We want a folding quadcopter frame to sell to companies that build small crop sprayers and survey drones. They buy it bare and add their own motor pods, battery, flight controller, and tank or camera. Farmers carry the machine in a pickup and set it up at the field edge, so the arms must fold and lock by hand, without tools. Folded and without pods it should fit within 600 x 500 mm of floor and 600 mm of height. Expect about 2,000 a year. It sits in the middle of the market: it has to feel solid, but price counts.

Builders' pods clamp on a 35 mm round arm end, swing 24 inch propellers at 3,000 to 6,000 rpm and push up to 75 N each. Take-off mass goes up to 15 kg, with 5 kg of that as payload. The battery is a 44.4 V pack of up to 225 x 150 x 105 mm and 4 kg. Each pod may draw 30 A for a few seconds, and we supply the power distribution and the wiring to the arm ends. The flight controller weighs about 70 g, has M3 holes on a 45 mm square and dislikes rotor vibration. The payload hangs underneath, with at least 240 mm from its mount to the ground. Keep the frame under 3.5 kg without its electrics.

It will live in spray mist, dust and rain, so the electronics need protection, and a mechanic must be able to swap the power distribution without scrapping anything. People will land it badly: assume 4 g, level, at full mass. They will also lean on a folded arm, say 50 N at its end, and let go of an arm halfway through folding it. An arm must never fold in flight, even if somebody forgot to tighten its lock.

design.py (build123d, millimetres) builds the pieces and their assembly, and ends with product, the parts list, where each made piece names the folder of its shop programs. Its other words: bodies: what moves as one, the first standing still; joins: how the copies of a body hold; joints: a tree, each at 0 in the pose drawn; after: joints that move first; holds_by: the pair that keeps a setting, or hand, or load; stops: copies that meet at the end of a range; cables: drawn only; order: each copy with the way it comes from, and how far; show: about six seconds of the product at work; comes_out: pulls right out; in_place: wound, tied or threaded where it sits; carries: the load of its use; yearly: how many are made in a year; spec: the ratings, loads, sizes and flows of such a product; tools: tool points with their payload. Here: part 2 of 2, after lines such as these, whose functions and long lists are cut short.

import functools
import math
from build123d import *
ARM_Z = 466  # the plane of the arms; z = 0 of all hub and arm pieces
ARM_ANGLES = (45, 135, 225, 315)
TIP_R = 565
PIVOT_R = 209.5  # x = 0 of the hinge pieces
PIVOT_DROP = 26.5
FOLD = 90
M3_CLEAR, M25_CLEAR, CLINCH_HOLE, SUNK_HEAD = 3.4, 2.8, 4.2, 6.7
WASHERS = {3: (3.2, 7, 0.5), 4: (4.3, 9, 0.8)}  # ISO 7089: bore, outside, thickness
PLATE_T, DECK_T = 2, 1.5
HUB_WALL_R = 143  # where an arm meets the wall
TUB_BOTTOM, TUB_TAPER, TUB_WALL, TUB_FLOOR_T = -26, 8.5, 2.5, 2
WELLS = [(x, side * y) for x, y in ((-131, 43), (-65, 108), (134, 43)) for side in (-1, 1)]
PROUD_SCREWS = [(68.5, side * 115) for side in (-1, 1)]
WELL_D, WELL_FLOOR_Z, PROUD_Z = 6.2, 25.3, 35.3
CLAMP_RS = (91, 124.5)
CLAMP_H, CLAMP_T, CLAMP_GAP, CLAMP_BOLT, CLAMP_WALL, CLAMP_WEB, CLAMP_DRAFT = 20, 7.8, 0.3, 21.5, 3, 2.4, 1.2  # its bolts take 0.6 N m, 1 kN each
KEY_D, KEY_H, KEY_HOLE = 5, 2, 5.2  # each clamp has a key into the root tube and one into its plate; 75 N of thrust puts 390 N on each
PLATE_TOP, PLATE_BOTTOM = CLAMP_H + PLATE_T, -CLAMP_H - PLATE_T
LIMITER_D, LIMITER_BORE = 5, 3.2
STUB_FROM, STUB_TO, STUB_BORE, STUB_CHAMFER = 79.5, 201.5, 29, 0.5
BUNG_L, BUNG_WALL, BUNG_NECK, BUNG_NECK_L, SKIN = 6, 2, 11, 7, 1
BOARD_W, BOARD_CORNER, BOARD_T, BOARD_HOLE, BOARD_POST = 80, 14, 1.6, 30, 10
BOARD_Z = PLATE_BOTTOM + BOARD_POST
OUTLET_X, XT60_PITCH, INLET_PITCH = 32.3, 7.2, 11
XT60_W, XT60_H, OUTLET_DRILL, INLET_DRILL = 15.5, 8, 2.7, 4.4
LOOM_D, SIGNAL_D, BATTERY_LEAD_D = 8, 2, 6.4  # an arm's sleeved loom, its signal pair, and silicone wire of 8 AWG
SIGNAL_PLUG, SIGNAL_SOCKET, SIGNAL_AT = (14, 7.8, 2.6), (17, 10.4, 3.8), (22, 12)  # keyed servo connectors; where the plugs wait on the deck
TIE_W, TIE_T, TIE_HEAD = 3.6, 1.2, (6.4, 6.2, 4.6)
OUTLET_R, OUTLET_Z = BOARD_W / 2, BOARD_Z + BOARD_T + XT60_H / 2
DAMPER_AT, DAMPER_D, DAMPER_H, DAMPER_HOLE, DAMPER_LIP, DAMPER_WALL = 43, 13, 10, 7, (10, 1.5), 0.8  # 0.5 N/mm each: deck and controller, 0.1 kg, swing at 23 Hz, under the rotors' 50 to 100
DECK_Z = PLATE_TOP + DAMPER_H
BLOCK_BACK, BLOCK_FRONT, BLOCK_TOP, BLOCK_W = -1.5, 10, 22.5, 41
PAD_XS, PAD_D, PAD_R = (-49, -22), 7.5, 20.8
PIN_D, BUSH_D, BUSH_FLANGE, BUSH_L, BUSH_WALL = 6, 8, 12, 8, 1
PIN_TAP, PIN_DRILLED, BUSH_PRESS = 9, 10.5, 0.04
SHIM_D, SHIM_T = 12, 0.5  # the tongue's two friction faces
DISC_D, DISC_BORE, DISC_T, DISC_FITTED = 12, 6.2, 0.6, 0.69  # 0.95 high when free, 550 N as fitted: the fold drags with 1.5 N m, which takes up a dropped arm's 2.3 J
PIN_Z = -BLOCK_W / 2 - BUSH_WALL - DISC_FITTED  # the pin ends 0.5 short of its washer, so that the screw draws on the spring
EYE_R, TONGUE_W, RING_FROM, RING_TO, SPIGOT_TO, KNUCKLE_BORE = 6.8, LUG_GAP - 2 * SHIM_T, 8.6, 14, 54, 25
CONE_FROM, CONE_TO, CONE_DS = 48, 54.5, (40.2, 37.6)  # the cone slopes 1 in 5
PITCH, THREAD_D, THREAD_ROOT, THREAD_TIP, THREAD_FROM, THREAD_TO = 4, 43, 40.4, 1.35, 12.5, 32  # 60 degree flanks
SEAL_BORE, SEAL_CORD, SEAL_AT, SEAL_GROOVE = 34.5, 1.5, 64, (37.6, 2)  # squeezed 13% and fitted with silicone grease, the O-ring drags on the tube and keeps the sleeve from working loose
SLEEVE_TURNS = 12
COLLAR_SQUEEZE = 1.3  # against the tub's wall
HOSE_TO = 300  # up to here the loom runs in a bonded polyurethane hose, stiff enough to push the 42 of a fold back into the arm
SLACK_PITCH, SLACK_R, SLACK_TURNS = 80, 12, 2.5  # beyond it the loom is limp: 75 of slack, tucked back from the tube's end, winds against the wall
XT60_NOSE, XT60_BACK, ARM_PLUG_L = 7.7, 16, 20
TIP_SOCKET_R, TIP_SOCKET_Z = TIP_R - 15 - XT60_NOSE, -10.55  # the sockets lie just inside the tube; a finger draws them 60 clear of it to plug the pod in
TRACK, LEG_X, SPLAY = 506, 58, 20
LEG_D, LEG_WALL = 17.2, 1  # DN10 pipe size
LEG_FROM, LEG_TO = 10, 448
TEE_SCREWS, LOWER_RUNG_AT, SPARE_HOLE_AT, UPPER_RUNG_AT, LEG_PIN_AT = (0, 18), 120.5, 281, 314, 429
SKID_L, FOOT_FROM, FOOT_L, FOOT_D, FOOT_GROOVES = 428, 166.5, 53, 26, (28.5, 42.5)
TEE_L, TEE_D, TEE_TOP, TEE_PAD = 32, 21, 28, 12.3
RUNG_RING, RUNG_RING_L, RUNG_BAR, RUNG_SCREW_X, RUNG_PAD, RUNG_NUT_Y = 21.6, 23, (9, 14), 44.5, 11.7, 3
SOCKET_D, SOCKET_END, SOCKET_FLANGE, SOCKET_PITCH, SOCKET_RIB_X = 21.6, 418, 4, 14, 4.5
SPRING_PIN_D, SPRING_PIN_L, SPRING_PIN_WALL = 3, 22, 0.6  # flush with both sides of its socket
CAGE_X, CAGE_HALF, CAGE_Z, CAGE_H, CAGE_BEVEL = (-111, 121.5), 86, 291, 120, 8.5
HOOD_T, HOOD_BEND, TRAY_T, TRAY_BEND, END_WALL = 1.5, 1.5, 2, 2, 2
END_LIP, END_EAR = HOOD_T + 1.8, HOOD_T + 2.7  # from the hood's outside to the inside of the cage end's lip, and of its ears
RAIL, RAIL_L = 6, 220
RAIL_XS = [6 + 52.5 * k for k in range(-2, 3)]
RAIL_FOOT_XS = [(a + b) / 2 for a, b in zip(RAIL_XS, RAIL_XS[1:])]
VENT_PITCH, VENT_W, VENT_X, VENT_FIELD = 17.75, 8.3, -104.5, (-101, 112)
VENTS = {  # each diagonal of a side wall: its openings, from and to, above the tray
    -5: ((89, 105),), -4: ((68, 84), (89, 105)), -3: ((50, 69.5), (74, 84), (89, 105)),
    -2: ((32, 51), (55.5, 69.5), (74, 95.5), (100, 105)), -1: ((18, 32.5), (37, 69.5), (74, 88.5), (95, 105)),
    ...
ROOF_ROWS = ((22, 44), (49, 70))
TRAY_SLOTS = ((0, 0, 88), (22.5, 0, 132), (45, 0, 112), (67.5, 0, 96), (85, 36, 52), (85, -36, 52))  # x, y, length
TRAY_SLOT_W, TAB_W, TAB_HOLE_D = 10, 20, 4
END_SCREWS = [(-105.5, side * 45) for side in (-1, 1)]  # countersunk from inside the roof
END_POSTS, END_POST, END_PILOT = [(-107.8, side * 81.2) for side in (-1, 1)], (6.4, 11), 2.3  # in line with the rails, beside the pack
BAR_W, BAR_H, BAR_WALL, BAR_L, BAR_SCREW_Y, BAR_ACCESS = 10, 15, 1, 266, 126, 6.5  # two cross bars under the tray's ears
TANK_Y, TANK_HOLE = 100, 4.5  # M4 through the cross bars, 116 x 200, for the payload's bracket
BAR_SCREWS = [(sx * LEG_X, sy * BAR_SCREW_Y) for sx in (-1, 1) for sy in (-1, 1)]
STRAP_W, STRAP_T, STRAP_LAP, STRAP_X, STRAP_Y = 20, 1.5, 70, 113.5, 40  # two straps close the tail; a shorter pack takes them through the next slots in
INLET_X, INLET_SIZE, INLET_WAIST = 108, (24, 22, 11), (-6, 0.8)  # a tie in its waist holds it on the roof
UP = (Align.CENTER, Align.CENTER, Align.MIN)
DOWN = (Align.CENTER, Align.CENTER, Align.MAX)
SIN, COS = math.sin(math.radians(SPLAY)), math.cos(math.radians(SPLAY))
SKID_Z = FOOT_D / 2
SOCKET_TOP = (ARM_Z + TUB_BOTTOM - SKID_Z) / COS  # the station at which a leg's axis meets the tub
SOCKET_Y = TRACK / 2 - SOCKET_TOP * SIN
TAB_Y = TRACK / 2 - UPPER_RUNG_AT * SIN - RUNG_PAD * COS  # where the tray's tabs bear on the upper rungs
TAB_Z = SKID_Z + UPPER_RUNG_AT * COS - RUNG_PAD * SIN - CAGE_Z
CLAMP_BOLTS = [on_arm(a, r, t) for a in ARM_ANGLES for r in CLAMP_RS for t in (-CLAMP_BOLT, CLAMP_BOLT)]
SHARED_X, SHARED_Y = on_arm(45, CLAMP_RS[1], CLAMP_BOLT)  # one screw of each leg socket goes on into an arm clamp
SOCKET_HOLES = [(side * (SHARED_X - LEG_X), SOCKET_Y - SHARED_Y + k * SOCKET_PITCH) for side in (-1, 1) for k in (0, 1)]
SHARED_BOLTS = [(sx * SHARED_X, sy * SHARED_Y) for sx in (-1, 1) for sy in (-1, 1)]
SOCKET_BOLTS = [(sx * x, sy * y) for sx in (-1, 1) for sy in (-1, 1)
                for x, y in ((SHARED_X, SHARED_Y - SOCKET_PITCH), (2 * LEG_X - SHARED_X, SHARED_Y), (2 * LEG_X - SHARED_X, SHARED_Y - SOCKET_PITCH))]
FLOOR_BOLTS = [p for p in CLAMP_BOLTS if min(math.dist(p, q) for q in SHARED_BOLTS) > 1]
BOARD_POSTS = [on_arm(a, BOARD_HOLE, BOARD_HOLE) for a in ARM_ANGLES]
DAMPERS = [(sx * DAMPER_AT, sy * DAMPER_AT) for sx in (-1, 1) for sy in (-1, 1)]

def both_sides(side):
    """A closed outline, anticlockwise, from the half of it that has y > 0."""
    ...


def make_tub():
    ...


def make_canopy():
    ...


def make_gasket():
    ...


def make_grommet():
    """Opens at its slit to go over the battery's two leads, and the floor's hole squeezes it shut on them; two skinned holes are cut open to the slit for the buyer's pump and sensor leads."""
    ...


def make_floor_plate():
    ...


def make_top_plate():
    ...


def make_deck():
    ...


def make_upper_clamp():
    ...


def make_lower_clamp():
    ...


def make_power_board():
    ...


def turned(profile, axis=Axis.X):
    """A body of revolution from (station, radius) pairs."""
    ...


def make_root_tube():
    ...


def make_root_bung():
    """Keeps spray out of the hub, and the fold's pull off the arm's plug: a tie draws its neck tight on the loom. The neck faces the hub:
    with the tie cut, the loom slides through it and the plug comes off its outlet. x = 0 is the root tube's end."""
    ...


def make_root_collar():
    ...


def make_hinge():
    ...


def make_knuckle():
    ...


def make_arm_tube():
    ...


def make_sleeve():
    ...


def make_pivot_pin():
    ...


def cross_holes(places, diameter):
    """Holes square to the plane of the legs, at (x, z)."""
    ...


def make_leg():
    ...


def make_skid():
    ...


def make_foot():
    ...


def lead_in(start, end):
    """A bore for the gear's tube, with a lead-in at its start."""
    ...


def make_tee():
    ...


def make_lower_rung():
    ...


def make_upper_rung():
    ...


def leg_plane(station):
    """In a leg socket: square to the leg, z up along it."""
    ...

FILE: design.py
def socket_moulding():
    wide, deep, outer = SHARED_X - LEG_X + 4.2, SOCKET_PITCH / 2 + 4.2, SOCKET_D / 2
    middle, length = SOCKET_Y - SHARED_Y + SOCKET_PITCH / 2, SOCKET_TOP - SOCKET_END
    with BuildPart() as socket:
        with BuildSketch():  # the gussets, fore and aft
            Polygon(*both_sides(((-wide, 1.1), (0, 1.3), (wide, 1.1))), align=None)
        extrude(amount=-30)
        with BuildSketch(Plane.XZ):
            Polygon((-2, -28), (2, -28), (10.5, -25), (wide - 0.5, -2), (0.5 - wide, -2), (-10.5, -25), align=None)
        extrude(amount=5, both=True, mode=Mode.INTERSECT)
        with BuildPart():  # the flange
            with BuildSketch() as flange:
                with Locations((0, middle)):
                    Polygon(*both_sides(((-wide, deep), (0, 14), (wide, deep))), align=None)
                fillet(flange.vertices().filter_by(lambda v: abs(v.X) > 1), 4)
            extrude(amount=-2 * SOCKET_FLANGE)
            with BuildSketch(Plane.XZ):
                Polygon((0, -SOCKET_FLANGE - 0.13), (20, 0.06 - SOCKET_FLANGE), (20, 1), (-20, 1), (-20, 0.06 - SOCKET_FLANGE), align=None)
            extrude(amount=20, both=True, mode=Mode.INTERSECT)
        with Locations(leg_plane(SOCKET_END)):
            Cone(outer, outer + 0.4, length + 5, align=UP)
        for x in (-SOCKET_RIB_X, SOCKET_RIB_X):  # two ribs on the outer side
            for station, out, thick in ((SOCKET_END + 21, 9.4, 1.2), (SOCKET_TOP + 2, 11.2, 1.7)):
                with BuildSketch(leg_plane(station)):
                    with Locations((x, -(out + 8) / 2)):
                        Rectangle(thick, out - 8)
            loft(ruled=True)
        Box(80, 80, 20, align=UP, mode=Mode.SUBTRACT)
        with Locations(leg_plane(SOCKET_END)):
            add(turned(lead_in(0, LEG_TO - SOCKET_END), Axis.Z), mode=Mode.SUBTRACT)
        with Locations(leg_plane(LEG_TO - 0.5)):  # the leg stands against a ledge
            Cone(LEG_D / 2 - 1.4, LEG_D / 2 - 1.2, 15, align=UP, mode=Mode.SUBTRACT)
    return socket.part


def make_leg_socket():
    with BuildPart() as socket:
        add(socket_moulding())
        with Locations(leg_plane(LEG_PIN_AT)):
            add(cross_holes([(0, 0)], SPRING_PIN_D), mode=Mode.SUBTRACT)
        with Locations(SOCKET_HOLES):
            Cylinder(LIMITER_D / 2, 2 * SOCKET_FLANGE + 1, mode=Mode.SUBTRACT)
    return socket.part


# ---------------------------------------------------------------- Battery cage; z = 0 is the tray's top
def vent(origin, low, high, lean=1):
    """One slanted opening, between the heights low and high, on the diagonal that starts at x = origin."""
    return [(origin + lean * low, low), (origin + lean * low + VENT_W, low), (origin + lean * high + VENT_W, high), (origin + lean * high, high)]


def wall_openings():
    with BuildSketch() as vents:
        for k, openings in VENTS.items():
            for low, high in openings:
                Polygon(*vent(VENT_X + k * VENT_PITCH, low, high), align=None)
        with Locations((sum(VENT_FIELD) / 2, 0)):
            Rectangle(VENT_FIELD[1] - VENT_FIELD[0], 2 * CAGE_H, mode=Mode.INTERSECT)
        with Locations([(x, RAIL / 2) for x in RAIL_XS]):
            Circle(M25_CLEAR / 2)
    return vents.sketch


def strap_slots():
    with BuildSketch() as slots:
        with Locations((STRAP_X, -STRAP_Y), (STRAP_X, STRAP_Y)):
            SlotOverall(STRAP_W + 3, 2 * STRAP_T, rotation=90)
    return slots.sketch


def roof_openings():
    with BuildSketch() as openings:
        for low, high in ROOF_ROWS:
            for k in range(10):
                Polygon(*vent(k * VENT_PITCH - 71 + low, low, high, lean=-1), align=None)
        mirror(about=Plane.XZ)
        with Locations(END_SCREWS):
            Circle(M3_CLEAR / 2)
        add(strap_slots())
        with Locations([(INLET_X + INLET_WAIST[0], side * (INLET_SIZE[1] / 2 - INLET_WAIST[1] + TIE_T / 2 + 0.5)) for side in (-1, 1)]):  # for the inlet's tie
            RectangleRounded(TIE_W + 1.4, TIE_T + 1, 0.8)
    return openings.sketch


def arch(inset, bottom, bevel):
    """The cage's section: upright walls and a roof with bevelled shoulders."""
    half, top = CAGE_HALF - inset, CAGE_H - inset
    return [(-half, bottom), (half, bottom), (half, top - bevel), (half - bevel, top), (bevel - half, top), (-half, top - bevel)]


def make_hood():
    with BuildPart() as hood:
        for inset, radius, mode in ((0, HOOD_BEND + HOOD_T, Mode.ADD), (HOOD_T, HOOD_BEND, Mode.SUBTRACT)):
            with BuildSketch(Plane.YZ.offset(CAGE_X[0])) as section:
                Polygon(*arch(inset, 0, CAGE_BEVEL - inset * (2 - math.sqrt(2))), align=None)
                fillet(section.vertices().filter_by(lambda v: v.Y > 1), radius)
            extrude(amount=CAGE_X[1] - CAGE_X[0], mode=mode)
        with BuildSketch(Plane.XZ):
            add(wall_openings())
        extrude(amount=CAGE_HALF + 1, both=True, mode=Mode.SUBTRACT)
        with BuildSketch(Plane.XY.offset(CAGE_H)):
            add(roof_openings())
        extrude(amount=-HOOD_T, mode=Mode.SUBTRACT)
    return hood.part


TAB_CORNER = TAB_Y + (TAB_Z + TRAY_T) * SIN / COS  # where the tray's underside and the tab's outer face would meet
TAB_SETBACK = (TRAY_BEND + TRAY_T) * math.tan(math.radians(90 + SPLAY) / 2)
TAB_HOLE = (TAB_Z + TRAY_T) / COS  # up the tab from that corner
TAB_TIP = TAB_HOLE + 6.5
RAIL_Y = CAGE_HALF - HOOD_T - RAIL / 2


def tray_flat(tab_end):
    ear = [(35, 93.5), (38.5, 112), (LEG_X - TAB_W / 2, 121), (LEG_X - TAB_W / 2, tab_end), (LEG_X + TAB_W / 2, tab_end), (LEG_X + TAB_W / 2, 119), (79, 110), (83, CAGE_HALF)]
    with BuildSketch() as flat:
        Polygon(*both_sides([(CAGE_X[0] - CAGE_BEVEL, CAGE_HALF - CAGE_BEVEL), (CAGE_X[0], CAGE_HALF), *[(-x, y) for x, y in ear[::-1]], *ear, (CAGE_X[1], CAGE_HALF)]), align=None)
        fillet(flat.vertices().filter_by(lambda v: abs(v.X) < 90 and abs(v.Y) < 125), 6)
        for x, y, length in TRAY_SLOTS:
            with Locations(sorted({(-x, y), (x, y)})):
                SlotOverall(length, TRAY_SLOT_W, rotation=90, mode=Mode.SUBTRACT)
        with Locations((113, 0)):  # spare holes
            with GridLocations(6, 7, 2, 2):
                Circle(1.25, mode=Mode.SUBTRACT)
        with Locations([(x, side * RAIL_Y) for x in RAIL_FOOT_XS for side in (-1, 1)]):
            Circle(M25_CLEAR / 2, mode=Mode.SUBTRACT)
        with Locations(END_POSTS):
            Circle(M3_CLEAR / 2, mode=Mode.SUBTRACT)
        with Locations(BAR_SCREWS):
            Circle(CLINCH_HOLE / 2, mode=Mode.SUBTRACT)
        add(strap_slots(), mode=Mode.SUBTRACT)
    return flat.sketch


def tray_tab():
    start, up, inward = TAB_CORNER - TAB_SETBACK, Vector(-SIN, COS), Vector(-COS, -SIN)
    corner = Vector(TAB_CORNER, -TRAY_T)
    foot, tip = corner + up * TAB_SETBACK, corner + up * TAB_TIP
    with BuildPart() as tab:
        with BuildSketch(Plane.YZ):
            with BuildLine():
                RadiusArc((start, -TRAY_T), foot, -TRAY_BEND - TRAY_T)
                Polyline(foot, tip, tip + inward * TRAY_T, foot + inward * TRAY_T)
                RadiusArc(foot + inward * TRAY_T, (start, 0), TRAY_BEND)
                Line((start, 0), (start, -TRAY_T))
            make_face()
        extrude(amount=TAB_W / 2, both=True)
        with Locations(Location((0, TAB_Y, TAB_Z), (90 + SPLAY, 0, 0))):
            Cylinder(TAB_HOLE_D / 2, 3 * TRAY_T, mode=Mode.SUBTRACT)
    return tab.part


def make_tray():
    with BuildPart() as tray:
        extrude(tray_flat(TAB_CORNER - TAB_SETBACK), TRAY_T, dir=(0, 0, -1))
        with Locations([Location((x, 0, 0), (0, 0, turn)) for x in (-LEG_X, LEG_X) for turn in (0, 180)]):
            add(tray_tab())
    return tray.part


def make_rail():
    with BuildPart() as rail:
        Box(RAIL_L, RAIL, RAIL)
        with Locations([(x - RAIL_XS[2], 0, 0) for x in RAIL_XS]):
            Cylinder(2.5 / 2, RAIL, rotation=(90, 0, 0), mode=Mode.SUBTRACT)
        with Locations([(x - RAIL_XS[2], 0, 0) for x in RAIL_FOOT_XS]):
            Cylinder(2.5 / 2, RAIL, mode=Mode.SUBTRACT)
    return rail.part


def make_cross_bar():
    """Carries the pack and the payload out to the tray's tabs; z = 0 is its top."""
    with BuildPart() as bar:
        with BuildSketch(Plane.XZ):
            with Locations((0, -BAR_H / 2)):
                Rectangle(BAR_W, BAR_H)
                Rectangle(BAR_W - 2 * BAR_WALL, BAR_H - 2 * BAR_WALL, mode=Mode.SUBTRACT)
        extrude(amount=BAR_L / 2, both=True)
        with GridLocations(0, 2 * BAR_SCREW_Y, 1, 2):
            Cylinder(M3_CLEAR / 2, BAR_H, mode=Mode.SUBTRACT)
            with Locations((0, 0, -BAR_H)):
                Cylinder(BAR_ACCESS / 2, BAR_H, mode=Mode.SUBTRACT)
        with Locations([(0, side * TANK_Y, -BAR_H / 2) for side in (-1, 1)]):
            Cylinder(TANK_HOLE / 2, 2 * BAR_W, rotation=(0, 90, 0), mode=Mode.SUBTRACT)
    return bar.part


def arch_loft(sections):
    """A faceted body through the cage's section at each (x, inset, bottom, bevel)."""
    with BuildPart() as body:
        for x, inset, bottom, bevel in sections:
            with BuildSketch(Plane.YZ.offset(x)):
                Polygon(*arch(inset, bottom, bevel), align=None)
        loft(ruled=True)
    return body.part


def cage_end_moulding():
    rim, face, gap = CAGE_X[0], CAGE_X[0] - CAGE_BEVEL, HOOD_T + 0.05
    with BuildPart() as cap:
        add(arch_loft(((rim, gap, 0, CAGE_BEVEL - 0.4), (rim + 5, gap + 0.05, 0.05, CAGE_BEVEL - 0.4))))  # the lip
        add(arch_loft(((face, CAGE_BEVEL, 0.15, 0.6), (rim, 0, 0, CAGE_BEVEL))))
        add(arch_loft(((face + END_WALL, CAGE_BEVEL + 0.85, -1, 0.6), (rim - 0.15, END_LIP, -1, CAGE_BEVEL - 1.2), (rim + 12, END_LIP - 0.15, -1, CAGE_BEVEL - 1.2))), mode=Mode.SUBTRACT)
        with BuildSketch(Plane.YZ.offset(rim - 1.5)):  # two ears under the roof
            with Locations([(y, CAGE_H - (END_EAR + gap) / 2) for _, y in END_SCREWS]):
                Rectangle(14, END_EAR - gap)
        extrude(amount=12.5, taper=0.5)
        with BuildSketch(Plane.YZ.offset(rim - 0.1)):  # two posts on the tray
            with Locations([(y, END_POST[1] / 2) for _, y in END_POSTS]):
                Rectangle(END_POST[0], END_POST[1])
        extrude(amount=END_POST[0] + 0.1, taper=0.5)
        with Locations([(x, y, -1) for x, y in END_POSTS]):
            Cone(END_PILOT / 2 + 0.05, END_PILOT / 2 - 0.05, END_POST[1] + 1, align=UP, mode=Mode.SUBTRACT)
        with BuildSketch(Plane.YZ.offset(face)):  # vents
            with Locations((0, 56)):
                with GridLocations(TRAY_SLOTS[1][0], 0, 5, 1):
                    SlotOverall(80, TRAY_SLOT_W, rotation=90)
        extrude(amount=END_WALL, mode=Mode.SUBTRACT)
    return cap.part


def make_cage_end():
    with BuildPart() as cap:
        add(cage_end_moulding())
        with Locations([(x, y, CAGE_H - END_EAR) for x, y in END_SCREWS]):
            Cylinder(M3_CLEAR / 2, 2 * END_EAR, mode=Mode.SUBTRACT)
            Cone(SUNK_HEAD / 2, 0, SUNK_HEAD / 2, align=UP, mode=Mode.SUBTRACT)
    return cap.part


# ---------------------------------------------------------------- Bought parts
@functools.cache
def make_screw(standard, d, length):
    """ISO 4762 cap screw or ISO 7380 button head."""
    head, high, key = {("ISO4762", 2.5): (4.5, 2.5, 2), ("ISO4762", 3): (5.5, 3, 2.5), ("ISO4762", 4): (7, 4, 3), ("ISO7380", 2.5): (4.7, 1.4, 1.5), ("ISO7380", 3): (5.7, 1.65, 2)}[standard, d]
    crown = [(0.9 * high, head / 2), (high, 0.45 * head)] if standard == "ISO4762" else [(0.15 * high, head / 2), (0.6 * high, 0.39 * head), (high, 0.22 * head)]
    with BuildPart() as screw:
        add(turned([(-length, 0), (-length, 0.38 * d), (0.12 * d - length, d / 2), (0, d / 2), (0, head / 2), *crown, (high, 0)], Axis.Z))
        with BuildSketch(Plane.XY.offset(high)):
            RegularPolygon(key / 2, 6, major_radius=False)
        extrude(amount=-0.6 * high, mode=Mode.SUBTRACT)
    return screw.part


def make_sunk_screw():
    """ISO 10642 M3 x 10."""
    with BuildPart() as screw:
        add(turned([(-10, 0), (-10, 1.2), (-9.7, 1.5), (1.5 - SUNK_HEAD / 2, 1.5), (0, SUNK_HEAD / 2), (0, 0)], Axis.Z))
        with BuildSketch():
            RegularPolygon(1, 6, major_radius=False)
        extrude(amount=-1.2, mode=Mode.SUBTRACT)
    return screw.part


def make_tapping_screw():
    """2.9 x 9.5, pan head."""
    with BuildPart() as screw:
        add(turned([(-9.5, 0), (-9.5, 0.3), (-7.2, 1.45), (0, 1.45), (0, 2.75), (1.4, 2.75), (2.4, 1.8), (2.4, 0)], Axis.Z))
        with BuildSketch(Plane.XY.offset(2.4)):
            Rectangle(3, 0.7)
            Rectangle(0.7, 3)
        extrude(amount=-1.3, mode=Mode.SUBTRACT)
    return screw.part


def make_lock_nut():
    """ISO 10511 M3."""
    d, flats, body, high = 3, 5.5, 2.4, 4
    with BuildPart() as nut:
        with BuildSketch():
            RegularPolygon(flats / 2, 6, major_radius=False)
        extrude(amount=body)
        Cylinder(0.47 * flats, high, align=UP)
        Cylinder(d / 2, high, align=UP, mode=Mode.SUBTRACT)
    return nut.part


def make_clinch_nut(d):
    return turned([(-0.9, d / 2), (-0.9, CLINCH_HOLE / 2), (0, CLINCH_HOLE / 2), (0, 3.15), (1.5, 3.15), (1.5, d / 2)], Axis.Z)


def make_ring(bore, outside, high):
    """A washer, a shim or a limiter."""
    return turned([(0, bore / 2), (0, outside / 2), (high, outside / 2), (high, bore / 2)], Axis.Z)


def make_disc_spring():
    return turned([(0, DISC_D / 2), (DISC_T, DISC_D / 2), (DISC_FITTED, DISC_BORE / 2), (DISC_FITTED - DISC_T, DISC_BORE / 2)], Axis.Z)


def make_board_post():
    return turned([(0, 1.5), (0, CLINCH_HOLE / 2), (BOARD_POST, CLINCH_HOLE / 2), (BOARD_POST, 1.5)], Axis.Z)


def make_bush():
    inner, outer, foot = PIN_D / 2 + 0.015, (BUSH_D + BUSH_PRESS) / 2, BUSH_WALL - BUSH_L
    return turned([(foot, inner), (foot, outer - 0.2), (foot + 0.6, outer), (0, outer), (0, BUSH_FLANGE / 2), (BUSH_WALL, BUSH_FLANGE / 2), (BUSH_WALL, inner + 0.3), (BUSH_WALL - 0.3, inner)], Axis.Z)


def make_spring_pin():
    with BuildPart() as pin:
        Cylinder(SPRING_PIN_D / 2, SPRING_PIN_L)
        chamfer(pin.edges().filter_by(GeomType.CIRCLE), 0.3)
        Cylinder(SPRING_PIN_D / 2 - SPRING_PIN_WALL, SPRING_PIN_L, mode=Mode.SUBTRACT)
        with Locations((0, -SPRING_PIN_D / 2, 0)):
            Box(0.36, SPRING_PIN_D, SPRING_PIN_L, mode=Mode.SUBTRACT)
    return pin.part


def make_sleeve_seal():
    with BuildPart() as ring:
        Torus((SEAL_BORE + SEAL_CORD) / 2, SEAL_CORD / 2)
    return ring.part


def make_damper():
    """A hollow ball with a grooved neck at each end, which is pushed through its plate; z = 0 is the top plate's top."""
    ball, neck, lip, thick = DAMPER_D / 2, DAMPER_HOLE / 2, DAMPER_LIP[0] / 2, DAMPER_LIP[1]
    low, high, bore = -PLATE_T, DAMPER_H + DECK_T, DAMPER_HOLE / 2 - 1.5
    with BuildPart() as damper:
        with BuildSketch(Plane.XZ):
            with BuildLine():
                Polyline((lip - DAMPER_WALL, 1), (bore, 1), (bore, low - thick), (lip - 0.8, low - thick), (lip, low), (neck, low), (neck, 0), (lip, 0), (lip, 1))
                ThreePointArc((lip, 1), (ball, DAMPER_H / 2), (lip, DAMPER_H - 1))
                Polyline((lip, DAMPER_H - 1), (lip, DAMPER_H), (neck, DAMPER_H), (neck, high), (lip, high), (lip - 0.8, high + thick), (bore, high + thick),
                         (bore, DAMPER_H - 1), (lip - DAMPER_WALL, DAMPER_H - 1))
                ThreePointArc((lip - DAMPER_WALL, DAMPER_H - 1), (ball - DAMPER_WALL, DAMPER_H / 2), (lip - DAMPER_WALL, 1))
            make_face()
        revolve(axis=Axis.Z)
    return damper.part


def make_tie(wide, high, corner):
    """A cable tie about x, drawn tight round a bundle of this section, with its head on top."""
    with BuildPart() as tie:
        with BuildSketch(Plane.YZ):
            RectangleRounded(wide + 2 * TIE_T, high + 2 * TIE_T, corner + TIE_T)
            RectangleRounded(wide, high, corner, mode=Mode.SUBTRACT)
        extrude(amount=TIE_W / 2, both=True)
        with Locations((0, 0, high / 2 + TIE_T - 0.3)):
            Box(TIE_HEAD[1], TIE_HEAD[0], TIE_HEAD[2] - 0.9, align=UP)
    return tie.part


def make_strap():
    """Through the roof and the tray, and back round their edges, where it closes on itself."""
    inner, outer = STRAP_X + STRAP_T / 2, CAGE_X[1]
    with BuildPart() as strap:
        with BuildSketch(Plane.XZ):
            with Locations(((inner + outer) / 2 + STRAP_T / 4, (CAGE_H - TRAY_T) / 2)):
                wide, high = outer - inner - STRAP_T / 2, CAGE_H + TRAY_T
                RectangleRounded(wide + 2 * STRAP_T, high + 2 * STRAP_T, STRAP_T)
                with Locations((wide / 2 + STRAP_T, 0)):
                    Rectangle(2 * STRAP_T, STRAP_LAP)
                Rectangle(wide, high, mode=Mode.SUBTRACT)
        extrude(amount=STRAP_W / 2, both=True)
    return strap.part


def keyed(wide, high):
    """The section of an XT connector: one side is bevelled, so that it mates one way round only."""
    with BuildSketch() as section:
        Rectangle(wide, high)
        chamfer(section.vertices().group_by(Axis.X)[0], high / 4)
    return section.sketch


def xt60_socket(back):
    """An XT60 socket along x, with its shoulder at the origin; housing and contacts are drawn as one"""
    with BuildPart() as socket:
        with Locations((-back / 2, 0, 0)):
            Box(back, XT60_W, XT60_H)
        with BuildSketch(Plane.YZ):
            add(keyed(XT60_W - 1.7, XT60_H - 1.7))
        extrude(amount=XT60_NOSE)
        with Locations([(4, side * XT60_PITCH / 2, 0) for side in (-1, 1)]):
            Cylinder(1.75, 8, rotation=(0, 90, 0), mode=Mode.SUBTRACT)
    return socket.part


def make_outlet():
    with BuildPart() as outlet:
        add(xt60_socket(9.5))
        with Locations([(OUTLET_X - OUTLET_R, side * XT60_PITCH / 2, -XT60_H / 2) for side in (-1, 1)]):
            Cylinder(OUTLET_DRILL / 2 - 0.1, BOARD_T + 1, align=DOWN)
    return outlet.part


def make_tip_socket():
    return xt60_socket(XT60_BACK)


def make_signal_housing(length, wide, high):
    """A servo plug or socket, lying on z = 0 with its lead at the origin; housing and contacts are drawn as one"""
    with BuildPart() as housing:
        with BuildSketch(Plane.YZ):
            with Locations((0, high / 2)):
                Rectangle(wide, high)
            chamfer(vertices().group_by(Axis.Y)[-1], high / 4)
        extrude(amount=length)
        with Locations([(length, k * 2.54, high / 2) for k in (-1, 0, 1)]):
            Box(8, 1, 1, mode=Mode.SUBTRACT)
    return housing.part


def make_arm_plug():
    with BuildPart() as plug:
        with BuildSketch(Plane.YZ):
            add(keyed(XT60_W, XT60_H))
        extrude(amount=ARM_PLUG_L)
        with BuildSketch(Plane.YZ):
            add(keyed(XT60_W - 1.7, XT60_H - 1.7))
            with GridLocations(XT60_PITCH, 0, 2, 1):
                Circle(1.75, mode=Mode.SUBTRACT)
        extrude(amount=7.8, mode=Mode.SUBTRACT)
    return plug.part


def make_inlet():  # its outer sizes are estimated
    length, wide, high = INLET_SIZE
    with BuildPart() as inlet:
        Box(length, wide, high, align=UP)
        with Locations([(INLET_WAIST[0], side * wide / 2, 0) for side in (-1, 1)]):
            Box(TIE_W + 0.4, 2 * INLET_WAIST[1], high, align=UP, mode=Mode.SUBTRACT)
        with BuildSketch(Plane.YZ.offset(length / 2)):
            with Locations((0, high / 2)):
                add(keyed(19.6, 8.6))
                with GridLocations(INLET_PITCH, 0, 2, 1):
                    Circle(3, mode=Mode.SUBTRACT)
        extrude(amount=-11, mode=Mode.SUBTRACT)
    return inlet.part


# ---------------------------------------------------------------- Places
HUB = Pos(0, 0, ARM_Z)
RAYS = [HUB * Rot(0, 0, a) for a in ARM_ANGLES]
ARMS = [ray * Pos(PIVOT_R, 0, 0) for ray in RAYS]
HEAD_SIDES = (1, -1, 1, -1)  # each pivot's screw head faces the nearer skid
PIVOTS = [arm * Location((0, 0, -PIVOT_DROP), (-90 * side, 0, 0)) for arm, side in zip(ARMS, HEAD_SIDES)]
SIDES = [Rot(0, 0, turn) for turn in (0, 180)]
LADDERS = [side * Location((0, -TRACK / 2, SKID_Z), (-SPLAY, 0, 0)) for side in SIDES]
LEGS = [ladder * Pos(x, 0, 0) for ladder in LADDERS for x in (-LEG_X, LEG_X)]
CAGE = Pos(0, 0, CAGE_Z)
FLIP, OUT, IN = Rot(180, 0, 0), Rot(90, 0, 0), Rot(-90, 0, 0)
SOCKET_SEAT = TUB_BOTTOM - SOCKET_FLANGE
SIGNAL_PLUGS = [HUB * Rot(0, 0, 90 * k) * Pos(*SIGNAL_AT, DECK_Z + DECK_T) * Rot(0, 0, 180) for k in range(4)]
SIGNAL_SOCKETS = [ray * Pos(TIP_SOCKET_R - XT60_BACK + 3, 0, TIP_SOCKET_Z + XT60_H / 2) for ray in RAYS]


def spots(base, places, z, turn=Location()):
    return [base * Pos(x, y, z) * turn for x, y in places]


if __name__ == "__main__":
    hinge, knuckle, sleeve, collar, root_tube = make_hinge(), make_knuckle(), make_sleeve(), make_root_collar(), make_root_tube()
    arm_tube, pivot_pin, bush, seal, disc_spring = make_arm_tube(), make_pivot_pin(), make_bush(), make_sleeve_seal(), make_disc_spring()
    leg, skid, foot, tee, socket, spring_pin = make_leg(), make_skid(), make_foot(), make_tee(), make_leg_socket(), make_spring_pin()
    lower_rung, upper_rung, rail, cross_bar, strap = make_lower_rung(), make_upper_rung(), make_rail(), make_cross_bar(), make_strap()
    lower_clamp, upper_clamp, post, damper, bung = make_lower_clamp(), make_upper_clamp(), make_board_post(), make_damper(), make_root_bung()
    outlet, arm_plug, tip_socket, loom_tie = make_outlet(), make_arm_plug(), make_tip_socket(), make_tie(BUNG_NECK, BUNG_NECK, BUNG_NECK / 2 - 0.1)
    signal_plug, signal_socket = make_signal_housing(*SIGNAL_PLUG), make_signal_housing(*SIGNAL_SOCKET)

    nut, clinch_nut, canopy_nut, sunk_screw, tapping_screw = make_lock_nut(), make_clinch_nut(3), make_clinch_nut(2.5), make_sunk_screw(), make_tapping_screw()
    washer, pivot_washer, shim = make_ring(*WASHERS[3]), make_ring(*WASHERS[4]), make_ring(PIN_D + 0.1, SHIM_D, SHIM_T)
    limiter = make_ring(LIMITER_BORE, LIMITER_D + 0.05, PLATE_BOTTOM - SOCKET_SEAT)
    cap, button = functools.partial(make_screw, "ISO4762"), functools.partial(make_screw, "ISO7380")
    rung_screws = [ladder * Pos(x, 0, at) for ladder in LADDERS for at in (LOWER_RUNG_AT, UPPER_RUNG_AT) for x in (-RUNG_SCREW_X, RUNG_SCREW_X)]
    assembly = Compound(children=[
        HUB * make_tub(),  # Tub-1
        HUB * make_canopy(),  # Canopy-1
        HUB * make_gasket(),  # Gasket-1
        HUB * Pos(Z=TUB_BOTTOM) * make_grommet(),  # Grommet-1
        HUB * Pos(Z=PLATE_BOTTOM) * make_floor_plate(),  # Floor plate-1
        HUB * Pos(Z=CLAMP_H) * make_top_plate(),  # Top plate-1
        *[place * clinch_nut for place in spots(HUB, SOCKET_BOLTS, -CLAMP_H) + spots(CAGE, BAR_SCREWS, 0)],  # Clinch nut
        *[place * canopy_nut for place in spots(HUB, WELLS + PROUD_SCREWS, CLAMP_H, FLIP)],  # Canopy nut
        *[ray * Pos(X=r) * FLIP * lower_clamp for ray in RAYS for r in CLAMP_RS],  # Lower clamp
        *[ray * Pos(X=r) * upper_clamp for ray in RAYS for r in CLAMP_RS],  # Upper clamp
        *[place * button(3, 8) for place in spots(HUB, FLOOR_BOLTS, PLATE_BOTTOM, FLIP)],  # Floor screw
        *[place * cap(3, 30) for place in spots(HUB, CLAMP_BOLTS, PLATE_TOP)],  # Clamp bolt
        *[place * cap(2.5, 8) for place in spots(HUB, WELLS, WELL_FLOOR_Z)],  # Canopy screw
        *[place * button(2.5, 20) for place in spots(HUB, PROUD_SCREWS, PROUD_Z)],  # Long canopy screw
        *[place * post for place in spots(HUB, BOARD_POSTS, PLATE_BOTTOM)],  # Board post
        RAYS[0] * Pos(Z=BOARD_Z) * make_power_board(),  # Power board-1
        *[place * button(3, 6) for place in spots(HUB, BOARD_POSTS, BOARD_Z + BOARD_T)],  # Board screw
        *[ray * Pos(OUTLET_R, 0, OUTLET_Z) * outlet for ray in RAYS],  # Outlet
        *[ray * Pos(OUTLET_R, 0, OUTLET_Z) * arm_plug for ray in RAYS],  # Arm plug
        *[place * damper for place in spots(HUB, DAMPERS, PLATE_TOP)],  # Damper
        HUB * Pos(Z=DECK_Z) * make_deck(),  # Deck-1
        *[place * signal_plug for place in SIGNAL_PLUGS],  # Signal plug
        *[arm * root_tube for arm in ARMS],  # Root tube
        *[ray * Pos(X=STUB_FROM) * bung for ray in RAYS],  # Root bung
        *[ray * Pos(STUB_FROM - BUNG_WALL - BUNG_NECK_L / 2, 0, OUTLET_Z) * loom_tie for ray in RAYS],  # Loom tie
        *[ray * Pos(X=HUB_WALL_R - COLLAR_SQUEEZE) * Rot(0, 90, 0) * collar for ray in RAYS],  # Root collar
        *[arm * hinge for arm in ARMS],  # Hinge
        *[arm * Location((x, 0, 0), (turn, 0, 0)) * Pos(Z=PAD_R) * button(2.5, 6) for arm in ARMS for turn in (-90, 0, 90) for x in PAD_XS],  # Barrel screw
        *[pivot * turn * Pos(Z=BLOCK_W / 2) * bush for pivot in PIVOTS for turn in (Location(), FLIP)],  # Pivot bush
        *[pivot * Pos(Z=PIN_Z) * pivot_pin for pivot in PIVOTS],  # Pivot pin
        *[pivot * FLIP * Pos(Z=BLOCK_W / 2 + BUSH_WALL) * disc_spring for pivot in PIVOTS],  # Disc spring
        *[pivot * Pos(Z=BLOCK_W / 2 + BUSH_WALL) * pivot_washer for pivot in PIVOTS],  # Pivot washer
        *[pivot * Pos(Z=BLOCK_W / 2 + BUSH_WALL + WASHERS[4][2]) * cap(4, 8) for pivot in PIVOTS],  # Pivot screw
        *[pivot * turn * Pos(Z=TONGUE_W / 2) * shim for pivot in PIVOTS for turn in (Location(), FLIP)],  # Friction washer
        *[arm * knuckle for arm in ARMS],  # Knuckle
        *[arm * arm_tube for arm in ARMS],  # Arm tube
        *[arm * sleeve for arm in ARMS],  # Sleeve
        *[arm * Plane.YZ.offset(SEAL_AT).location * seal for arm in ARMS],  # Sleeve seal
        *[ray * Pos(TIP_SOCKET_R, 0, TIP_SOCKET_Z) * tip_socket for ray in RAYS],  # Tip socket
        *[place * signal_socket for place in SIGNAL_SOCKETS],  # Signal socket
        *[side * Pos(x, -SOCKET_Y, ARM_Z + TUB_BOTTOM) * socket for side in SIDES for x in (-LEG_X, LEG_X)],  # Leg socket
        *[place * limiter for place in spots(HUB, SOCKET_BOLTS + SHARED_BOLTS, SOCKET_SEAT)],  # Limiter
        *[place * washer for place in spots(HUB, SOCKET_BOLTS + SHARED_BOLTS, SOCKET_SEAT, FLIP)],  # Washer
        *[place * button(3, 12) for place in spots(HUB, SOCKET_BOLTS, SOCKET_SEAT - WASHERS[3][2], FLIP)],  # Socket screw
        *[place * button(3, 16) for place in spots(HUB, SHARED_BOLTS, SOCKET_SEAT - WASHERS[3][2], FLIP)],  # Long socket screw
        *[place * leg for place in LEGS],  # Leg
        *[place * Pos(Z=LEG_PIN_AT) * OUT * spring_pin for place in LEGS],  # Leg pin
        *[ladder * Pos(Z=LOWER_RUNG_AT) * lower_rung for ladder in LADDERS],  # Lower rung
        *[ladder * Pos(Z=UPPER_RUNG_AT) * upper_rung for ladder in LADDERS],  # Upper rung
        *[place * OUT * Pos(Z=RUNG_BAR[0] / 2) * button(3, 12) for place in rung_screws],  # Rung screw
        *[place * IN * Pos(Z=RUNG_NUT_Y) * Rot(0, 0, 30) * nut for place in rung_screws],  # Rung nut
        *[place * tee for place in LEGS],  # Tee
        *[place * Pos(Z=z) * OUT * Pos(Z=TEE_PAD) * button(3, 30) for place in LEGS for z in TEE_SCREWS],  # Tee screw
        *[place * Pos(Z=z) * IN * Pos(Z=TEE_PAD) * nut for place in LEGS for z in TEE_SCREWS],  # Tee nut
        *[ladder * skid for ladder in LADDERS],  # Skid
        *[ladder * turn * Pos(X=FOOT_FROM) * foot for ladder in LADDERS for turn in SIDES],  # Foot
        CAGE * make_tray(),  # Tray-1
        CAGE * make_hood(),  # Hood-1
        CAGE * make_cage_end(),  # Cage end-1
        *[CAGE * Pos(RAIL_XS[2], side * RAIL_Y, RAIL / 2) * rail for side in (-1, 1)],  # Rail
        *[CAGE * Pos(x, 0, RAIL / 2) * turn * Pos(Z=CAGE_HALF) * button(2.5, 6) for turn in (OUT, IN) for x in RAIL_XS],  # Hood screw
        *[place * button(2.5, 6) for place in spots(CAGE, [(x, side * RAIL_Y) for side in (-1, 1) for x in RAIL_FOOT_XS], -TRAY_T, FLIP)],  # Tray screw
        *[place * tapping_screw for place in spots(CAGE, END_POSTS, -TRAY_T, FLIP)],  # End screw
        *[place * sunk_screw for place in spots(CAGE, END_SCREWS, CAGE_H - END_EAR, FLIP)],  # Cage screw
        *[place * nut for place in spots(CAGE, END_SCREWS, CAGE_H)],  # Cage nut
        *[CAGE * Pos(x, 0, -TRAY_T) * cross_bar for x in (-LEG_X, LEG_X)],  # Cross bar
        *[place * button(3, 6) for place in spots(CAGE, BAR_SCREWS, -TRAY_T - BAR_WALL, FLIP)],  # Bar screw
        *[CAGE * Pos(Y=y) * strap for y in (-STRAP_Y, STRAP_Y)],  # Battery strap
        CAGE * Pos(INLET_X, 0, CAGE_H) * make_inlet(),  # Inlet-1
        CAGE * Pos(INLET_X + INLET_WAIST[0], 0, CAGE_H + (INLET_SIZE[2] - HOOD_T) / 2) * make_tie(INLET_SIZE[1] - 2 * INLET_WAIST[1], INLET_SIZE[2] + HOOD_T, 0.1),  # Inlet tie-1
        *[place * Pos(Z=UPPER_RUNG_AT) * OUT * Pos(Z=RUNG_PAD) * button(3, 30) for place in LEGS],  # Hanger screw
        *[place * Pos(Z=UPPER_RUNG_AT) * IN * Pos(Z=RUNG_PAD + TRAY_T) * nut for place in LEGS],  # Hanger nut
    ])


# ---------------------------------------------------------------- Product
def named(name, *numbers):
    return [f"{name}-{n}" for n in numbers]


def run(name, first, count):
    return named(name, *range(first, first + count))


def point(place, *at):
    return [round(v, 2) for v in (place * Pos(*at)).position]


def way(place, *along):
    return [round(v, 5) for v in (place * Pos(*along)).position - place.position]


def put(copies, source=(0, 0, 1), travel=40, place=Location()):
    return {"put": [copies] if isinstance(copies, str) else copies, "from": way(place, *source), "travel": travel}


def made(material, finish, **more):
    return {"material": material, "finish": finish, **more}


def root_steps(k, arm):
    return [{"put": [f"Hinge-{k}"]}, put(f"Pivot bush-{2 * k - 1}", (0, 0, 1), 15, PIVOTS[k - 1]), put(f"Pivot bush-{2 * k}", (0, 0, -1), 15, PIVOTS[k - 1]),
            put(f"Root tube-{k}", (-1, 0, 0), 60, arm),
            *[put(run("Barrel screw", 6 * k - 5 + 2 * i, 2), source, 15, arm) for i, source in enumerate(((0, 1, 0), (0, 0, 1), (0, -1, 0)))],
            put(f"Root collar-{k}", (-1, 0, 0), 90, arm), put(f"Root bung-{k}", (-1, 0, 0), 20, arm)]


def arm_steps(k, arm):
    pivot = PIVOTS[k - 1]
    return [{"group": f"arm {k}", "steps": [{"put": [f"Arm tube-{k}"]}, put(f"Knuckle-{k}", (-1, 0, 0), 50, arm),
                                            put(f"Friction washer-{2 * k - 1}", (0, 0, 1), 10, pivot), put(f"Friction washer-{2 * k}", (0, 0, -1), 10, pivot)]},
            put(f"@arm {k}", (1, 0, 0), 70, arm), put(f"Disc spring-{k}", (0, 0, -1), 10, pivot), put(f"Pivot pin-{k}", (0, 0, -1), 50, pivot),
            put(f"Pivot washer-{k}", (0, 0, 1), 10, pivot), put(f"Pivot screw-{k}", (0, 0, 1), 15, pivot),
            put(f"Tip socket-{k}", (1, 0, 0), 45, arm), put(f"Signal socket-{k}", (1, 0, 0), 45, arm),
            {"group": f"lock {k}", "steps": [{"put": [f"Sleeve-{k}"]}, put(f"Sleeve seal-{k}", (1, 0, 0), 8, arm)]},
            {"put": [f"@lock {k}"], "path": [way(arm, 6 * PITCH, 0, 0), way(arm, TIP_R - PIVOT_R, 0, 0)], "lead": PITCH, "at": point(arm, 0, 0, 0)}]


def ladder_steps(k, ladder):
    pair, four, out, inward = 2 * k - 1, 4 * k - 3, (0, -1, 0), (0, 1, 0)
    return [{"put": [f"Upper rung-{k}"]}, put(run("Leg", pair, 2), (0, 0, -1), 160, ladder), put(f"Lower rung-{k}", (0, 0, -1), 140, ladder),
            put(run("Tee", pair, 2), (0, 0, -1), 30, ladder), put(f"Skid-{k}", (1, 0, 0), 320, ladder),
            put(run("Tee screw", four, 4), out, 35, ladder), put(run("Tee nut", four, 4), inward, 10, ladder),
            put(run("Rung nut", four, 4), inward, 10, ladder), put(run("Rung screw", four, 4), out, 20, ladder),
            put(f"Foot-{pair}", (1, 0, 0), 55, ladder), put(f"Foot-{pair + 1}", (-1, 0, 0), 55, ladder)]


def loom_way(k, ray):
    """From the bung, over the fold and round the slack to the tip."""
    along, quarters, arm = way(ray, 1, 0, 0), round(4 * SLACK_TURNS), f"arm {k}"
    through = [[body, point(ray, r, 0, z), along] for body, r, z in (
        ("frame", STUB_FROM - BUNG_WALL - BUNG_NECK_L, OUTLET_Z), ("frame", CLAMP_RS[0] + 5, OUTLET_Z), ("frame", HUB_WALL_R, 0), ("frame", PIVOT_R - 5, 0),
        (arm, PIVOT_R + RING_FROM, 0), (arm, HOSE_TO - 10, 0))]
    for n in range(1, quarters + 1):
        radius, angle = SLACK_R * min(1, 0.7 * n), (n - quarters - 1) * math.pi / 2
        y, z = radius * math.cos(angle), radius * math.sin(angle)
        through.append([arm, point(ray, HOSE_TO + n * SLACK_PITCH / 4, y, z), way(ray, *Vector(SLACK_PITCH / math.tau, -z * (n < quarters), y).normalized())])
    return through


def loom(k, ray):
    along = way(ray, 1, 0, 0)
    return {"d": LOOM_D, "finish": "black rubber", "through": [
        ["frame", point(ray, OUTLET_R + ARM_PLUG_L, 0, OUTLET_Z), along], *loom_way(k, ray), [f"arm {k}", point(ray, TIP_SOCKET_R - XT60_BACK, 0, TIP_SOCKET_Z), along]]}


def signal_pair(k, ray):
    """Down through the deck, over the arm's plug, and then inside the loom's sleeve up to the tip."""
    plug, socket = SIGNAL_PLUGS[k - 1], SIGNAL_SOCKETS[k - 1]
    return {"d": SIGNAL_D, "finish": "white rubber", "through": [
        ["frame", point(plug, 0, 0, SIGNAL_PLUG[2] / 2), way(plug, -1, 0, 0)], ["frame", point(plug, -15, 0, -1), [0, 0, -1]], ["frame", point(plug, -15, -8, -22), [0, 0, -1]],
        ["frame", point(ray, OUTLET_R + ARM_PLUG_L, -2, OUTLET_Z + XT60_H / 2 + SIGNAL_D), way(ray, *Vector(3, 1, -1.5).normalized())],
        *loom_way(k, ray), [f"arm {k}", point(socket, 0, 0, SIGNAL_SOCKET[2] / 2), way(ray, 1, 0, 0)]]}


def battery_lead(side):
    y, z, bend = side * INLET_PITCH / 2, CAGE_Z + CAGE_H + INLET_SIZE[2] / 2, 22
    return {"d": BATTERY_LEAD_D, "finish": "red rubber" if side > 0 else "black rubber", "through": [
        ["frame", [0, y, ARM_Z + BOARD_Z], [0, 0, -1]], ["frame", [0, y, z + bend], [0, 0, -1]], ["frame", [bend, y, z], [1, 0, 0]], ["frame", [INLET_X - INLET_SIZE[0] / 2, y, z], [1, 0, 0]]]}


NYLON, BLACK_ALU = made("PA6-GF30", "#222224 plastic"), made("aluminium 6061-T6", "#18181a anodised")
CAGE_SHEET, RUBBER = made("aluminium 5052-H32", "#222224 paint"), made("rubber EPDM", "black rubber")
CAST_ALU = made("aluminium A380", "aluminium")
MADE = {
    "Tub": NYLON, "Canopy": made("ASA", "#ee2630 plastic"), "Gasket": made("silicone", "black rubber"),
    "Floor plate": BLACK_ALU, "Top plate": BLACK_ALU, "Deck": BLACK_ALU, "Lower clamp": CAST_ALU, "Upper clamp": CAST_ALU,
    "Power board": made("FR4", "green"), "Root tube": BLACK_ALU, "Root collar": RUBBER, "Root bung": RUBBER, "Grommet": RUBBER,
    "Hinge": NYLON, "Knuckle": NYLON, "Sleeve": NYLON,
    "Pivot pin": made("alloy steel 42CrMo4", "zinc steel"),
    "Leg socket": NYLON, "Leg": BLACK_ALU, "Lower rung": NYLON, "Upper rung": NYLON, "Tee": NYLON, "Skid": BLACK_ALU, "Foot": RUBBER,
    "Tray": CAGE_SHEET, "Hood": CAGE_SHEET, "Cage end": made("ASA", "#222224 plastic"), "Rail": BLACK_ALU, "Cross bar": BLACK_ALU}
STAINLESS = {  # a screw that has no lock nut has a locking patch on its thread, and those of the canopy a sealing ring let into the head
    "Clamp bolt": "ISO4762 M3x30", "Floor screw": "ISO7380 M3x8", "Washer": "ISO7089 M3", "Socket screw": "ISO7380 M3x12", "Long socket screw": "ISO7380 M3x16",
    "Canopy screw": "ISO4762 M2.5x8", "Long canopy screw": "ISO7380 M2.5x20", "Canopy nut": "CLINCH M2.5", "Clinch nut": "CLINCH M3",
    "Board screw": "ISO7380 M3x6", "Board post": "STANDOFF M3x10", "Barrel screw": "ISO7380 M2.5x6", "Pivot screw": "ISO4762 M4x8", "Pivot washer": "ISO7089 M4",
    "Rung screw": "ISO7380 M3x12", "Tee screw": "ISO7380 M3x30", "Hanger screw": "ISO7380 M3x30", "Bar screw": "ISO7380 M3x6", "End screw": "TAPPING 2.9x9.5", "Cage screw": "ISO10642 M3x10",
    "Rung nut": "ISO10511 M3", "Tee nut": "ISO10511 M3", "Hanger nut": "ISO10511 M3", "Cage nut": "ISO10511 M3"}
TIE = {"bought": "cable tie 3.6 x 140, nylon, 180 N", **made("pa66", "black plastic", grams=0.71, flexible=True)}
FOUR = range(1, 5)
LIMITERS = {1: (1, 2, 3, 13), 2: (7, 8, 9, 15), 3: (10, 11, 12, 16), 4: (4, 5, 6, 14)}  # in each leg socket
UNSCREWED = 360 * SLEEVE_TURNS

product = {
    "name": "Folding quadcopter sprayer frame",
    "yearly": 2000,
    "pieces": {
        **{name: {"folder": name.lower().replace(" ", "_"), **words} for name, words in MADE.items()},
        **{name: {"bought": size, "material": "stainless steel 304", "finish": "stainless steel"} for name, size in STAINLESS.items()},
        "Hood screw": {"bought": "ISO7380 M2.5x6", "material": "stainless steel 304", "finish": "#222224 paint"},
        "Tray screw": {"bought": "ISO7380 M2.5x6", "material": "stainless steel 304", "finish": "#222224 paint"},
        "Arm tube": {"bought": "3K twill carbon fibre tube 35 x 33 x 341.5", **made("carbon fibre composite", "#2c2d31 plastic", grams=57)},
        "Pivot bush": {"bought": "flanged composite bush 6 x 8 x 8, flange 12, bronze backed", **made("phosphor bronze", "brass", grams=1.8)},
        "Sleeve seal": {"bought": f"ORING {SEAL_BORE}x{SEAL_CORD}", **made("rubber NBR", "black rubber")},
        "Friction washer": {"bought": "shim ring 6 x 12 x 0.5, stainless, DIN 988", **made("stainless spring steel 301", "stainless steel", grams=0.33)},
        "Disc spring": {"bought": "disc spring 12 x 6.2 x 0.6, free height 0.95, stainless, 550 N", **made("stainless spring steel 301", "stainless steel", grams=0.39, flexible=True)},
        "Leg pin": {"bought": "slotted spring pin ISO 8752 3 x 22, stainless", **made("stainless spring steel 301", "blackened steel", grams=0.73, flexible=True)},
        "Limiter": {"bought": "knurled compression limiter M3, 3.2 x 5 x 8, aluminium", **made("aluminium", "aluminium", grams=0.25)},
        "Damper": {"bought": "hollow silicone damper ball 13 x 10 for holes of 7, 30 Shore A, 0.5 N/mm", **made("silicone", "blue rubber", grams=0.8)},
        "Battery strap": {"bought": "hook-and-loop battery strap 20 x 350", **made("fabric", "black fabric", grams=6)},
        "Loom tie": TIE, "Inlet tie": TIE,
        "Signal plug": {"bought": "keyed servo plug, 2.54 pitch, on its lead", **made("PA6", "black plastic", grams=0.4)},
        "Signal socket": {"bought": "keyed servo socket, 2.54 pitch, on its lead", **made("PA6", "black plastic", grams=0.6)},
        "Outlet": {"bought": "XT60PW-F board socket, 500 V 30 A", **made("PA6", "yellow plastic", grams=3.5)},
        "Arm plug": {"bought": "XT60H-M cable plug, 500 V 30 A", **made("PA6", "yellow plastic", grams=4)},
        "Tip socket": {"bought": "XT60H-F cable socket, 500 V 30 A", **made("PA6", "yellow plastic", grams=4)},
        "Inlet": {"bought": "XT120 battery cable plug, for an anti-spark socket, 500 V 120 A peak", **made("PA6", "yellow plastic", grams=14)},
    },
    "bodies": {
        "frame": ["Tub-1"],
        **{f"arm {k}": [f"{name}-{k}" for name in ("Knuckle", "Arm tube", "Tip socket", "Signal socket")] + run("Friction washer", 2 * k - 1, 2) for k in FOUR},
        **{f"sleeve {k}": [f"Sleeve-{k}", f"Sleeve seal-{k}"] for k in FOUR},
    },
    "joins": [
        ["Grommet-1", "Tub-1", "snap"],
        *[[copy, "Floor plate-1", "press"] for copy in run("Clinch nut", 1, 12) + run("Board post", 1, 4)],
        *[[copy, "Tray-1", "press"] for copy in run("Clinch nut", 13, 4)],
        *[[copy, "Top plate-1", "press"] for copy in run("Canopy nut", 1, 8)],
        *[[f"Limiter-{n}", f"Leg socket-{k}", "press"] for k, numbers in LIMITERS.items() for n in numbers],
        *[[f"Pivot bush-{n}", f"Hinge-{(n + 1) // 2}", "press"] for n in range(1, 9)],
        *[[f"Friction washer-{n}", f"Knuckle-{(n + 1) // 2}", "glue"] for n in range(1, 9)],
        *[[f"{a}-{k}", f"{b}-{k}", how] for k in FOUR for a, b, how in (
            ("Knuckle", "Arm tube", "glue"), ("Hinge", "Root tube", "glue"),  # toughened epoxy on abraded and primed nylon; it fills the barrel's play and seals its screws
            ("Root collar", "Root tube", "press"), ("Root bung", "Root tube", "press"), ("Loom tie", "Root bung", "tie"),
            ("Arm plug", "Outlet", "press"),  # plugged in, and held by its sprung contacts
            ("Tip socket", "Arm tube", "rests"), ("Signal socket", "Tip socket", "rests"),  # free ends of the loom
            ("Leg pin", "Leg socket", "press"), ("Leg pin", "Leg", "press"))],
        *[[f"Damper-{k}", plate, "snap"] for k in FOUR for plate in ("Top plate-1", "Deck-1")],
        *[[f"Signal plug-{k}", "Deck-1", "rests"] for k in FOUR],
        *[[copy, sheet, "tie"] for copy in run("Battery strap", 1, 2) for sheet in ("Tray-1", "Hood-1")],
        ["Inlet tie-1", "Hood-1", "tie"], ["Inlet tie-1", "Inlet-1", "tie"],
        *[[f"Outlet-{k}", "Power board-1", "solder"] for k in FOUR],
        *[[f"{name} rung-{(k + 1) // 2}", f"Leg-{k}", "clamp"] for name in ("Lower", "Upper") for k in FOUR],
        *[[f"Foot-{k}", f"Skid-{(k + 1) // 2}", "press"] for k in FOUR],
    ],
    "joints": [joint for k, arm in zip(FOUR, ARMS) for joint in (
        {"name": f"fold {k}", "type": "hinge", "on": "frame", "moves": f"arm {k}", "at": point(arm, 0, 0, -PIVOT_DROP), "axis": way(arm, 0, 1, 0), "range": [0, FOLD],
         "after": {f"lock {k}": UNSCREWED}, "holds_by": [f"Friction washer-{2 * k}", f"Hinge-{k}"]},  # the sleeve locks it when spread; unlocked, the pivot's friction brakes it and keeps it folded
        # The sleeve is drawn where its cone first touches: an eighth of a turn more springs the cradle onto the tube. It leaves its thread after five turns and then slides
        {"name": f"lock {k}", "type": "screw", "on": f"arm {k}", "moves": f"sleeve {k}", "at": point(arm, CONE_FROM, 0, 0), "axis": way(arm, 1, 0, 0), "pitch": PITCH,
         "range": [0, UNSCREWED], "comes_out": True, "holds_by": [f"Sleeve seal-{k}", f"Arm tube-{k}"]})],
    "stops": [stop for k in FOUR for stop in (
        {"joint": f"fold {k}", "at": 0, "between": [f"Knuckle-{k}", f"Hinge-{k}"]}, {"joint": f"fold {k}", "at": FOLD, "between": [f"Knuckle-{k}", f"Hinge-{k}"]})],
    # One rail: the buyer's pack of 12 lithium cells, 44.4 V (50.4 V full), 37 A in a hover and 120 A for seconds at full thrust. Its plug is the isolator, and its own cut-out guards the inlet's leads.
    # Pack -> inlet on the cage's roof -> two 8 AWG leads -> power board -> four 40 A fuses -> outlets -> a loom in each arm -> tip socket, 30 A peak for the buyer's motor pod.
    # That is 75 N on a 24 inch propeller, for a take-off mass of 15 kg at most; larger pods don't suit this frame.
    # A loom is two 14 AWG silicone leads and a twisted signal pair in a braided sleeve. The pair runs from a plug for the buyer's flight controller to a socket for the pod.
    # Two XT30 outlets with 5 A fuses feed the buyer's flight controller supply and spray pump
    "cables": [*[battery_lead(side) for side in (-1, 1)], *[cable for k, ray in zip(FOUR, RAYS) for cable in (loom(k, ray), signal_pair(k, ray))]],
    "order": [  # each bung comes on its finished loom, whose sockets are led through root tube, knuckle and arm as these go on; the board comes with its battery leads and inlet
        {"put": ["Tub-1"]},
        {"group": "floor", "steps": [{"put": ["Floor plate-1"]}, put(run("Clinch nut", 1, 12), travel=10), put(run("Board post", 1, 4), (0, 0, -1), 15),
                                     put(run("Lower clamp", 1, 8), travel=10), put(run("Floor screw", 1, 12), (0, 0, -1), 15)]},
        put("@floor", travel=60),
        *[step for k, numbers in LIMITERS.items() for step in (
            {"group": f"socket {k}", "steps": [{"put": [f"Leg socket-{k}"]}, put(named("Limiter", *numbers), travel=10)]}, put(f"@socket {k}", (0, 0, -1), 20))],
        put(run("Washer", 1, 16), (0, 0, -1)), put(run("Socket screw", 1, 12) + run("Long socket screw", 1, 4), (0, 0, -1), 40),
        {"group": "board", "steps": [{"put": ["Power board-1"]}, put(run("Outlet", 1, 4), travel=10)]},
        put("@board", travel=50), put(run("Board screw", 1, 4)), put("Grommet-1", (0, 0, -1), 10),
        *[step for k, arm in zip(FOUR, ARMS) for step in (  # each root goes in raised, and drops onto the keys of its lower clamps, which hold its depth and its roll
            {"group": f"root {k}", "steps": root_steps(k, arm)}, {"put": [f"@root {k}"], "path": [[0, 0, KEY_H + 0.1], way(arm, 75, 0, 0)]},
            put(f"Arm plug-{k}", (1, 0, 0), 10, arm), {"put": [f"Loom tie-{k}"], "in_place": "tied"}, put(run("Upper clamp", 2 * k - 1, 2)))],
        {"group": "top", "steps": [{"put": ["Top plate-1"]}, put(run("Canopy nut", 1, 8), (0, 0, -1), 10), put(run("Damper", 1, 4), travel=15)]},
        put("@top"), put(run("Clamp bolt", 1, 16)), put("Deck-1", travel=15), put(run("Signal plug", 1, 4), travel=10),
        *[step for k, ladder in zip((1, 2), LADDERS) for step in (
            {"group": f"ladder {k}", "steps": ladder_steps(k, ladder)}, put(f"@ladder {k}", (0, 0, -1), 40, ladder), put(run("Leg pin", 2 * k - 1, 2), (0, -1, 0), 25, ladder))],
        {"group": "hood", "steps": [{"put": ["Hood-1"]}, put("Cage end-1", (-1, 0, 0), 25), put(run("Cage screw", 1, 2), (0, 0, -1), 15), put(run("Cage nut", 1, 2), travel=10)]},
        {"group": "cage", "steps": [
            {"put": ["Tray-1"]}, put(run("Clinch nut", 13, 4), travel=5), put(run("Cross bar", 1, 2), (0, 0, -1), 15), put(run("Bar screw", 1, 4), (0, 0, -1), 25),
            put(run("Rail", 1, 2), travel=15), put(run("Tray screw", 1, 8), (0, 0, -1), 10), put("@hood", travel=30),
            put(run("Hood screw", 1, 5), (0, -1, 0), 10), put(run("Hood screw", 6, 5), (0, 1, 0), 10), put(run("End screw", 1, 2), (0, 0, -1), 14)]},
        put("@cage", (1, 0, 0), 300),
        *[step for k, ladder in zip((1, 3), LADDERS) for step in (put(run("Hanger screw", k, 2), (0, -1, 0), 35, ladder), put(run("Hanger nut", k, 2), (0, 1, 0), 6, ladder))],
        put("Inlet-1", (1, 0, 0), 40), {"put": ["Inlet tie-1"], "in_place": "tied"}, {"put": run("Battery strap", 1, 2), "in_place": "threaded"},
        *[step for k, arm in zip(FOUR, ARMS) for step in arm_steps(k, arm)],
        put("Gasket-1"), put("Canopy-1"), put(run("Canopy screw", 1, 6) + run("Long canopy screw", 1, 2)),
    ],
    "show": [
        {"move": {f"lock {k}": UNSCREWED for k in FOUR}, "seconds": 1.5}, {"move": {f"fold {k}": FOLD for k in FOUR}, "seconds": 1.8},
        {"move": {f"fold {k}": 0 for k in FOUR}, "seconds": 1.8}, {"move": {f"lock {k}": 0 for k in FOUR}, "seconds": 1.5}],
    "tools": [{"on": "Tray-1", "at": [0, 0, CAGE_Z], "payload_kg": 5}],  # the pack is strapped in on the tray, and the buyer bolts the filled tank to the cross bars under it
    "carries": [{"on": ["Tray-1"], "newtons": 90}],  # a pack of 4 kg and the payload
    "spec": {"grams": 3440, "size": [824, 824, 538], "volts": 44.4,
             "loads": [*[{"on": f"Arm tube-{k}", "newtons": 75, "way": [0, 0, 1], "at": point(ray, TIP_R - 10, 0, 0)} for k, ray in zip(FOUR, RAYS)],
                       {"on": "Tray-1", "newtons": 360, "way": [0, 0, -1]},  # pack and payload in a landing of 4 g
                       *[{"joint": f"fold {k}", "newtons": 50} for k in FOUR],  # a push on the end of a folded arm
                       {"in": "Tub-1", "bar": 0}]},  # the hub is a dry housing for the electrics, at outside pressure: tank, pump and hoses are the buyer's
}
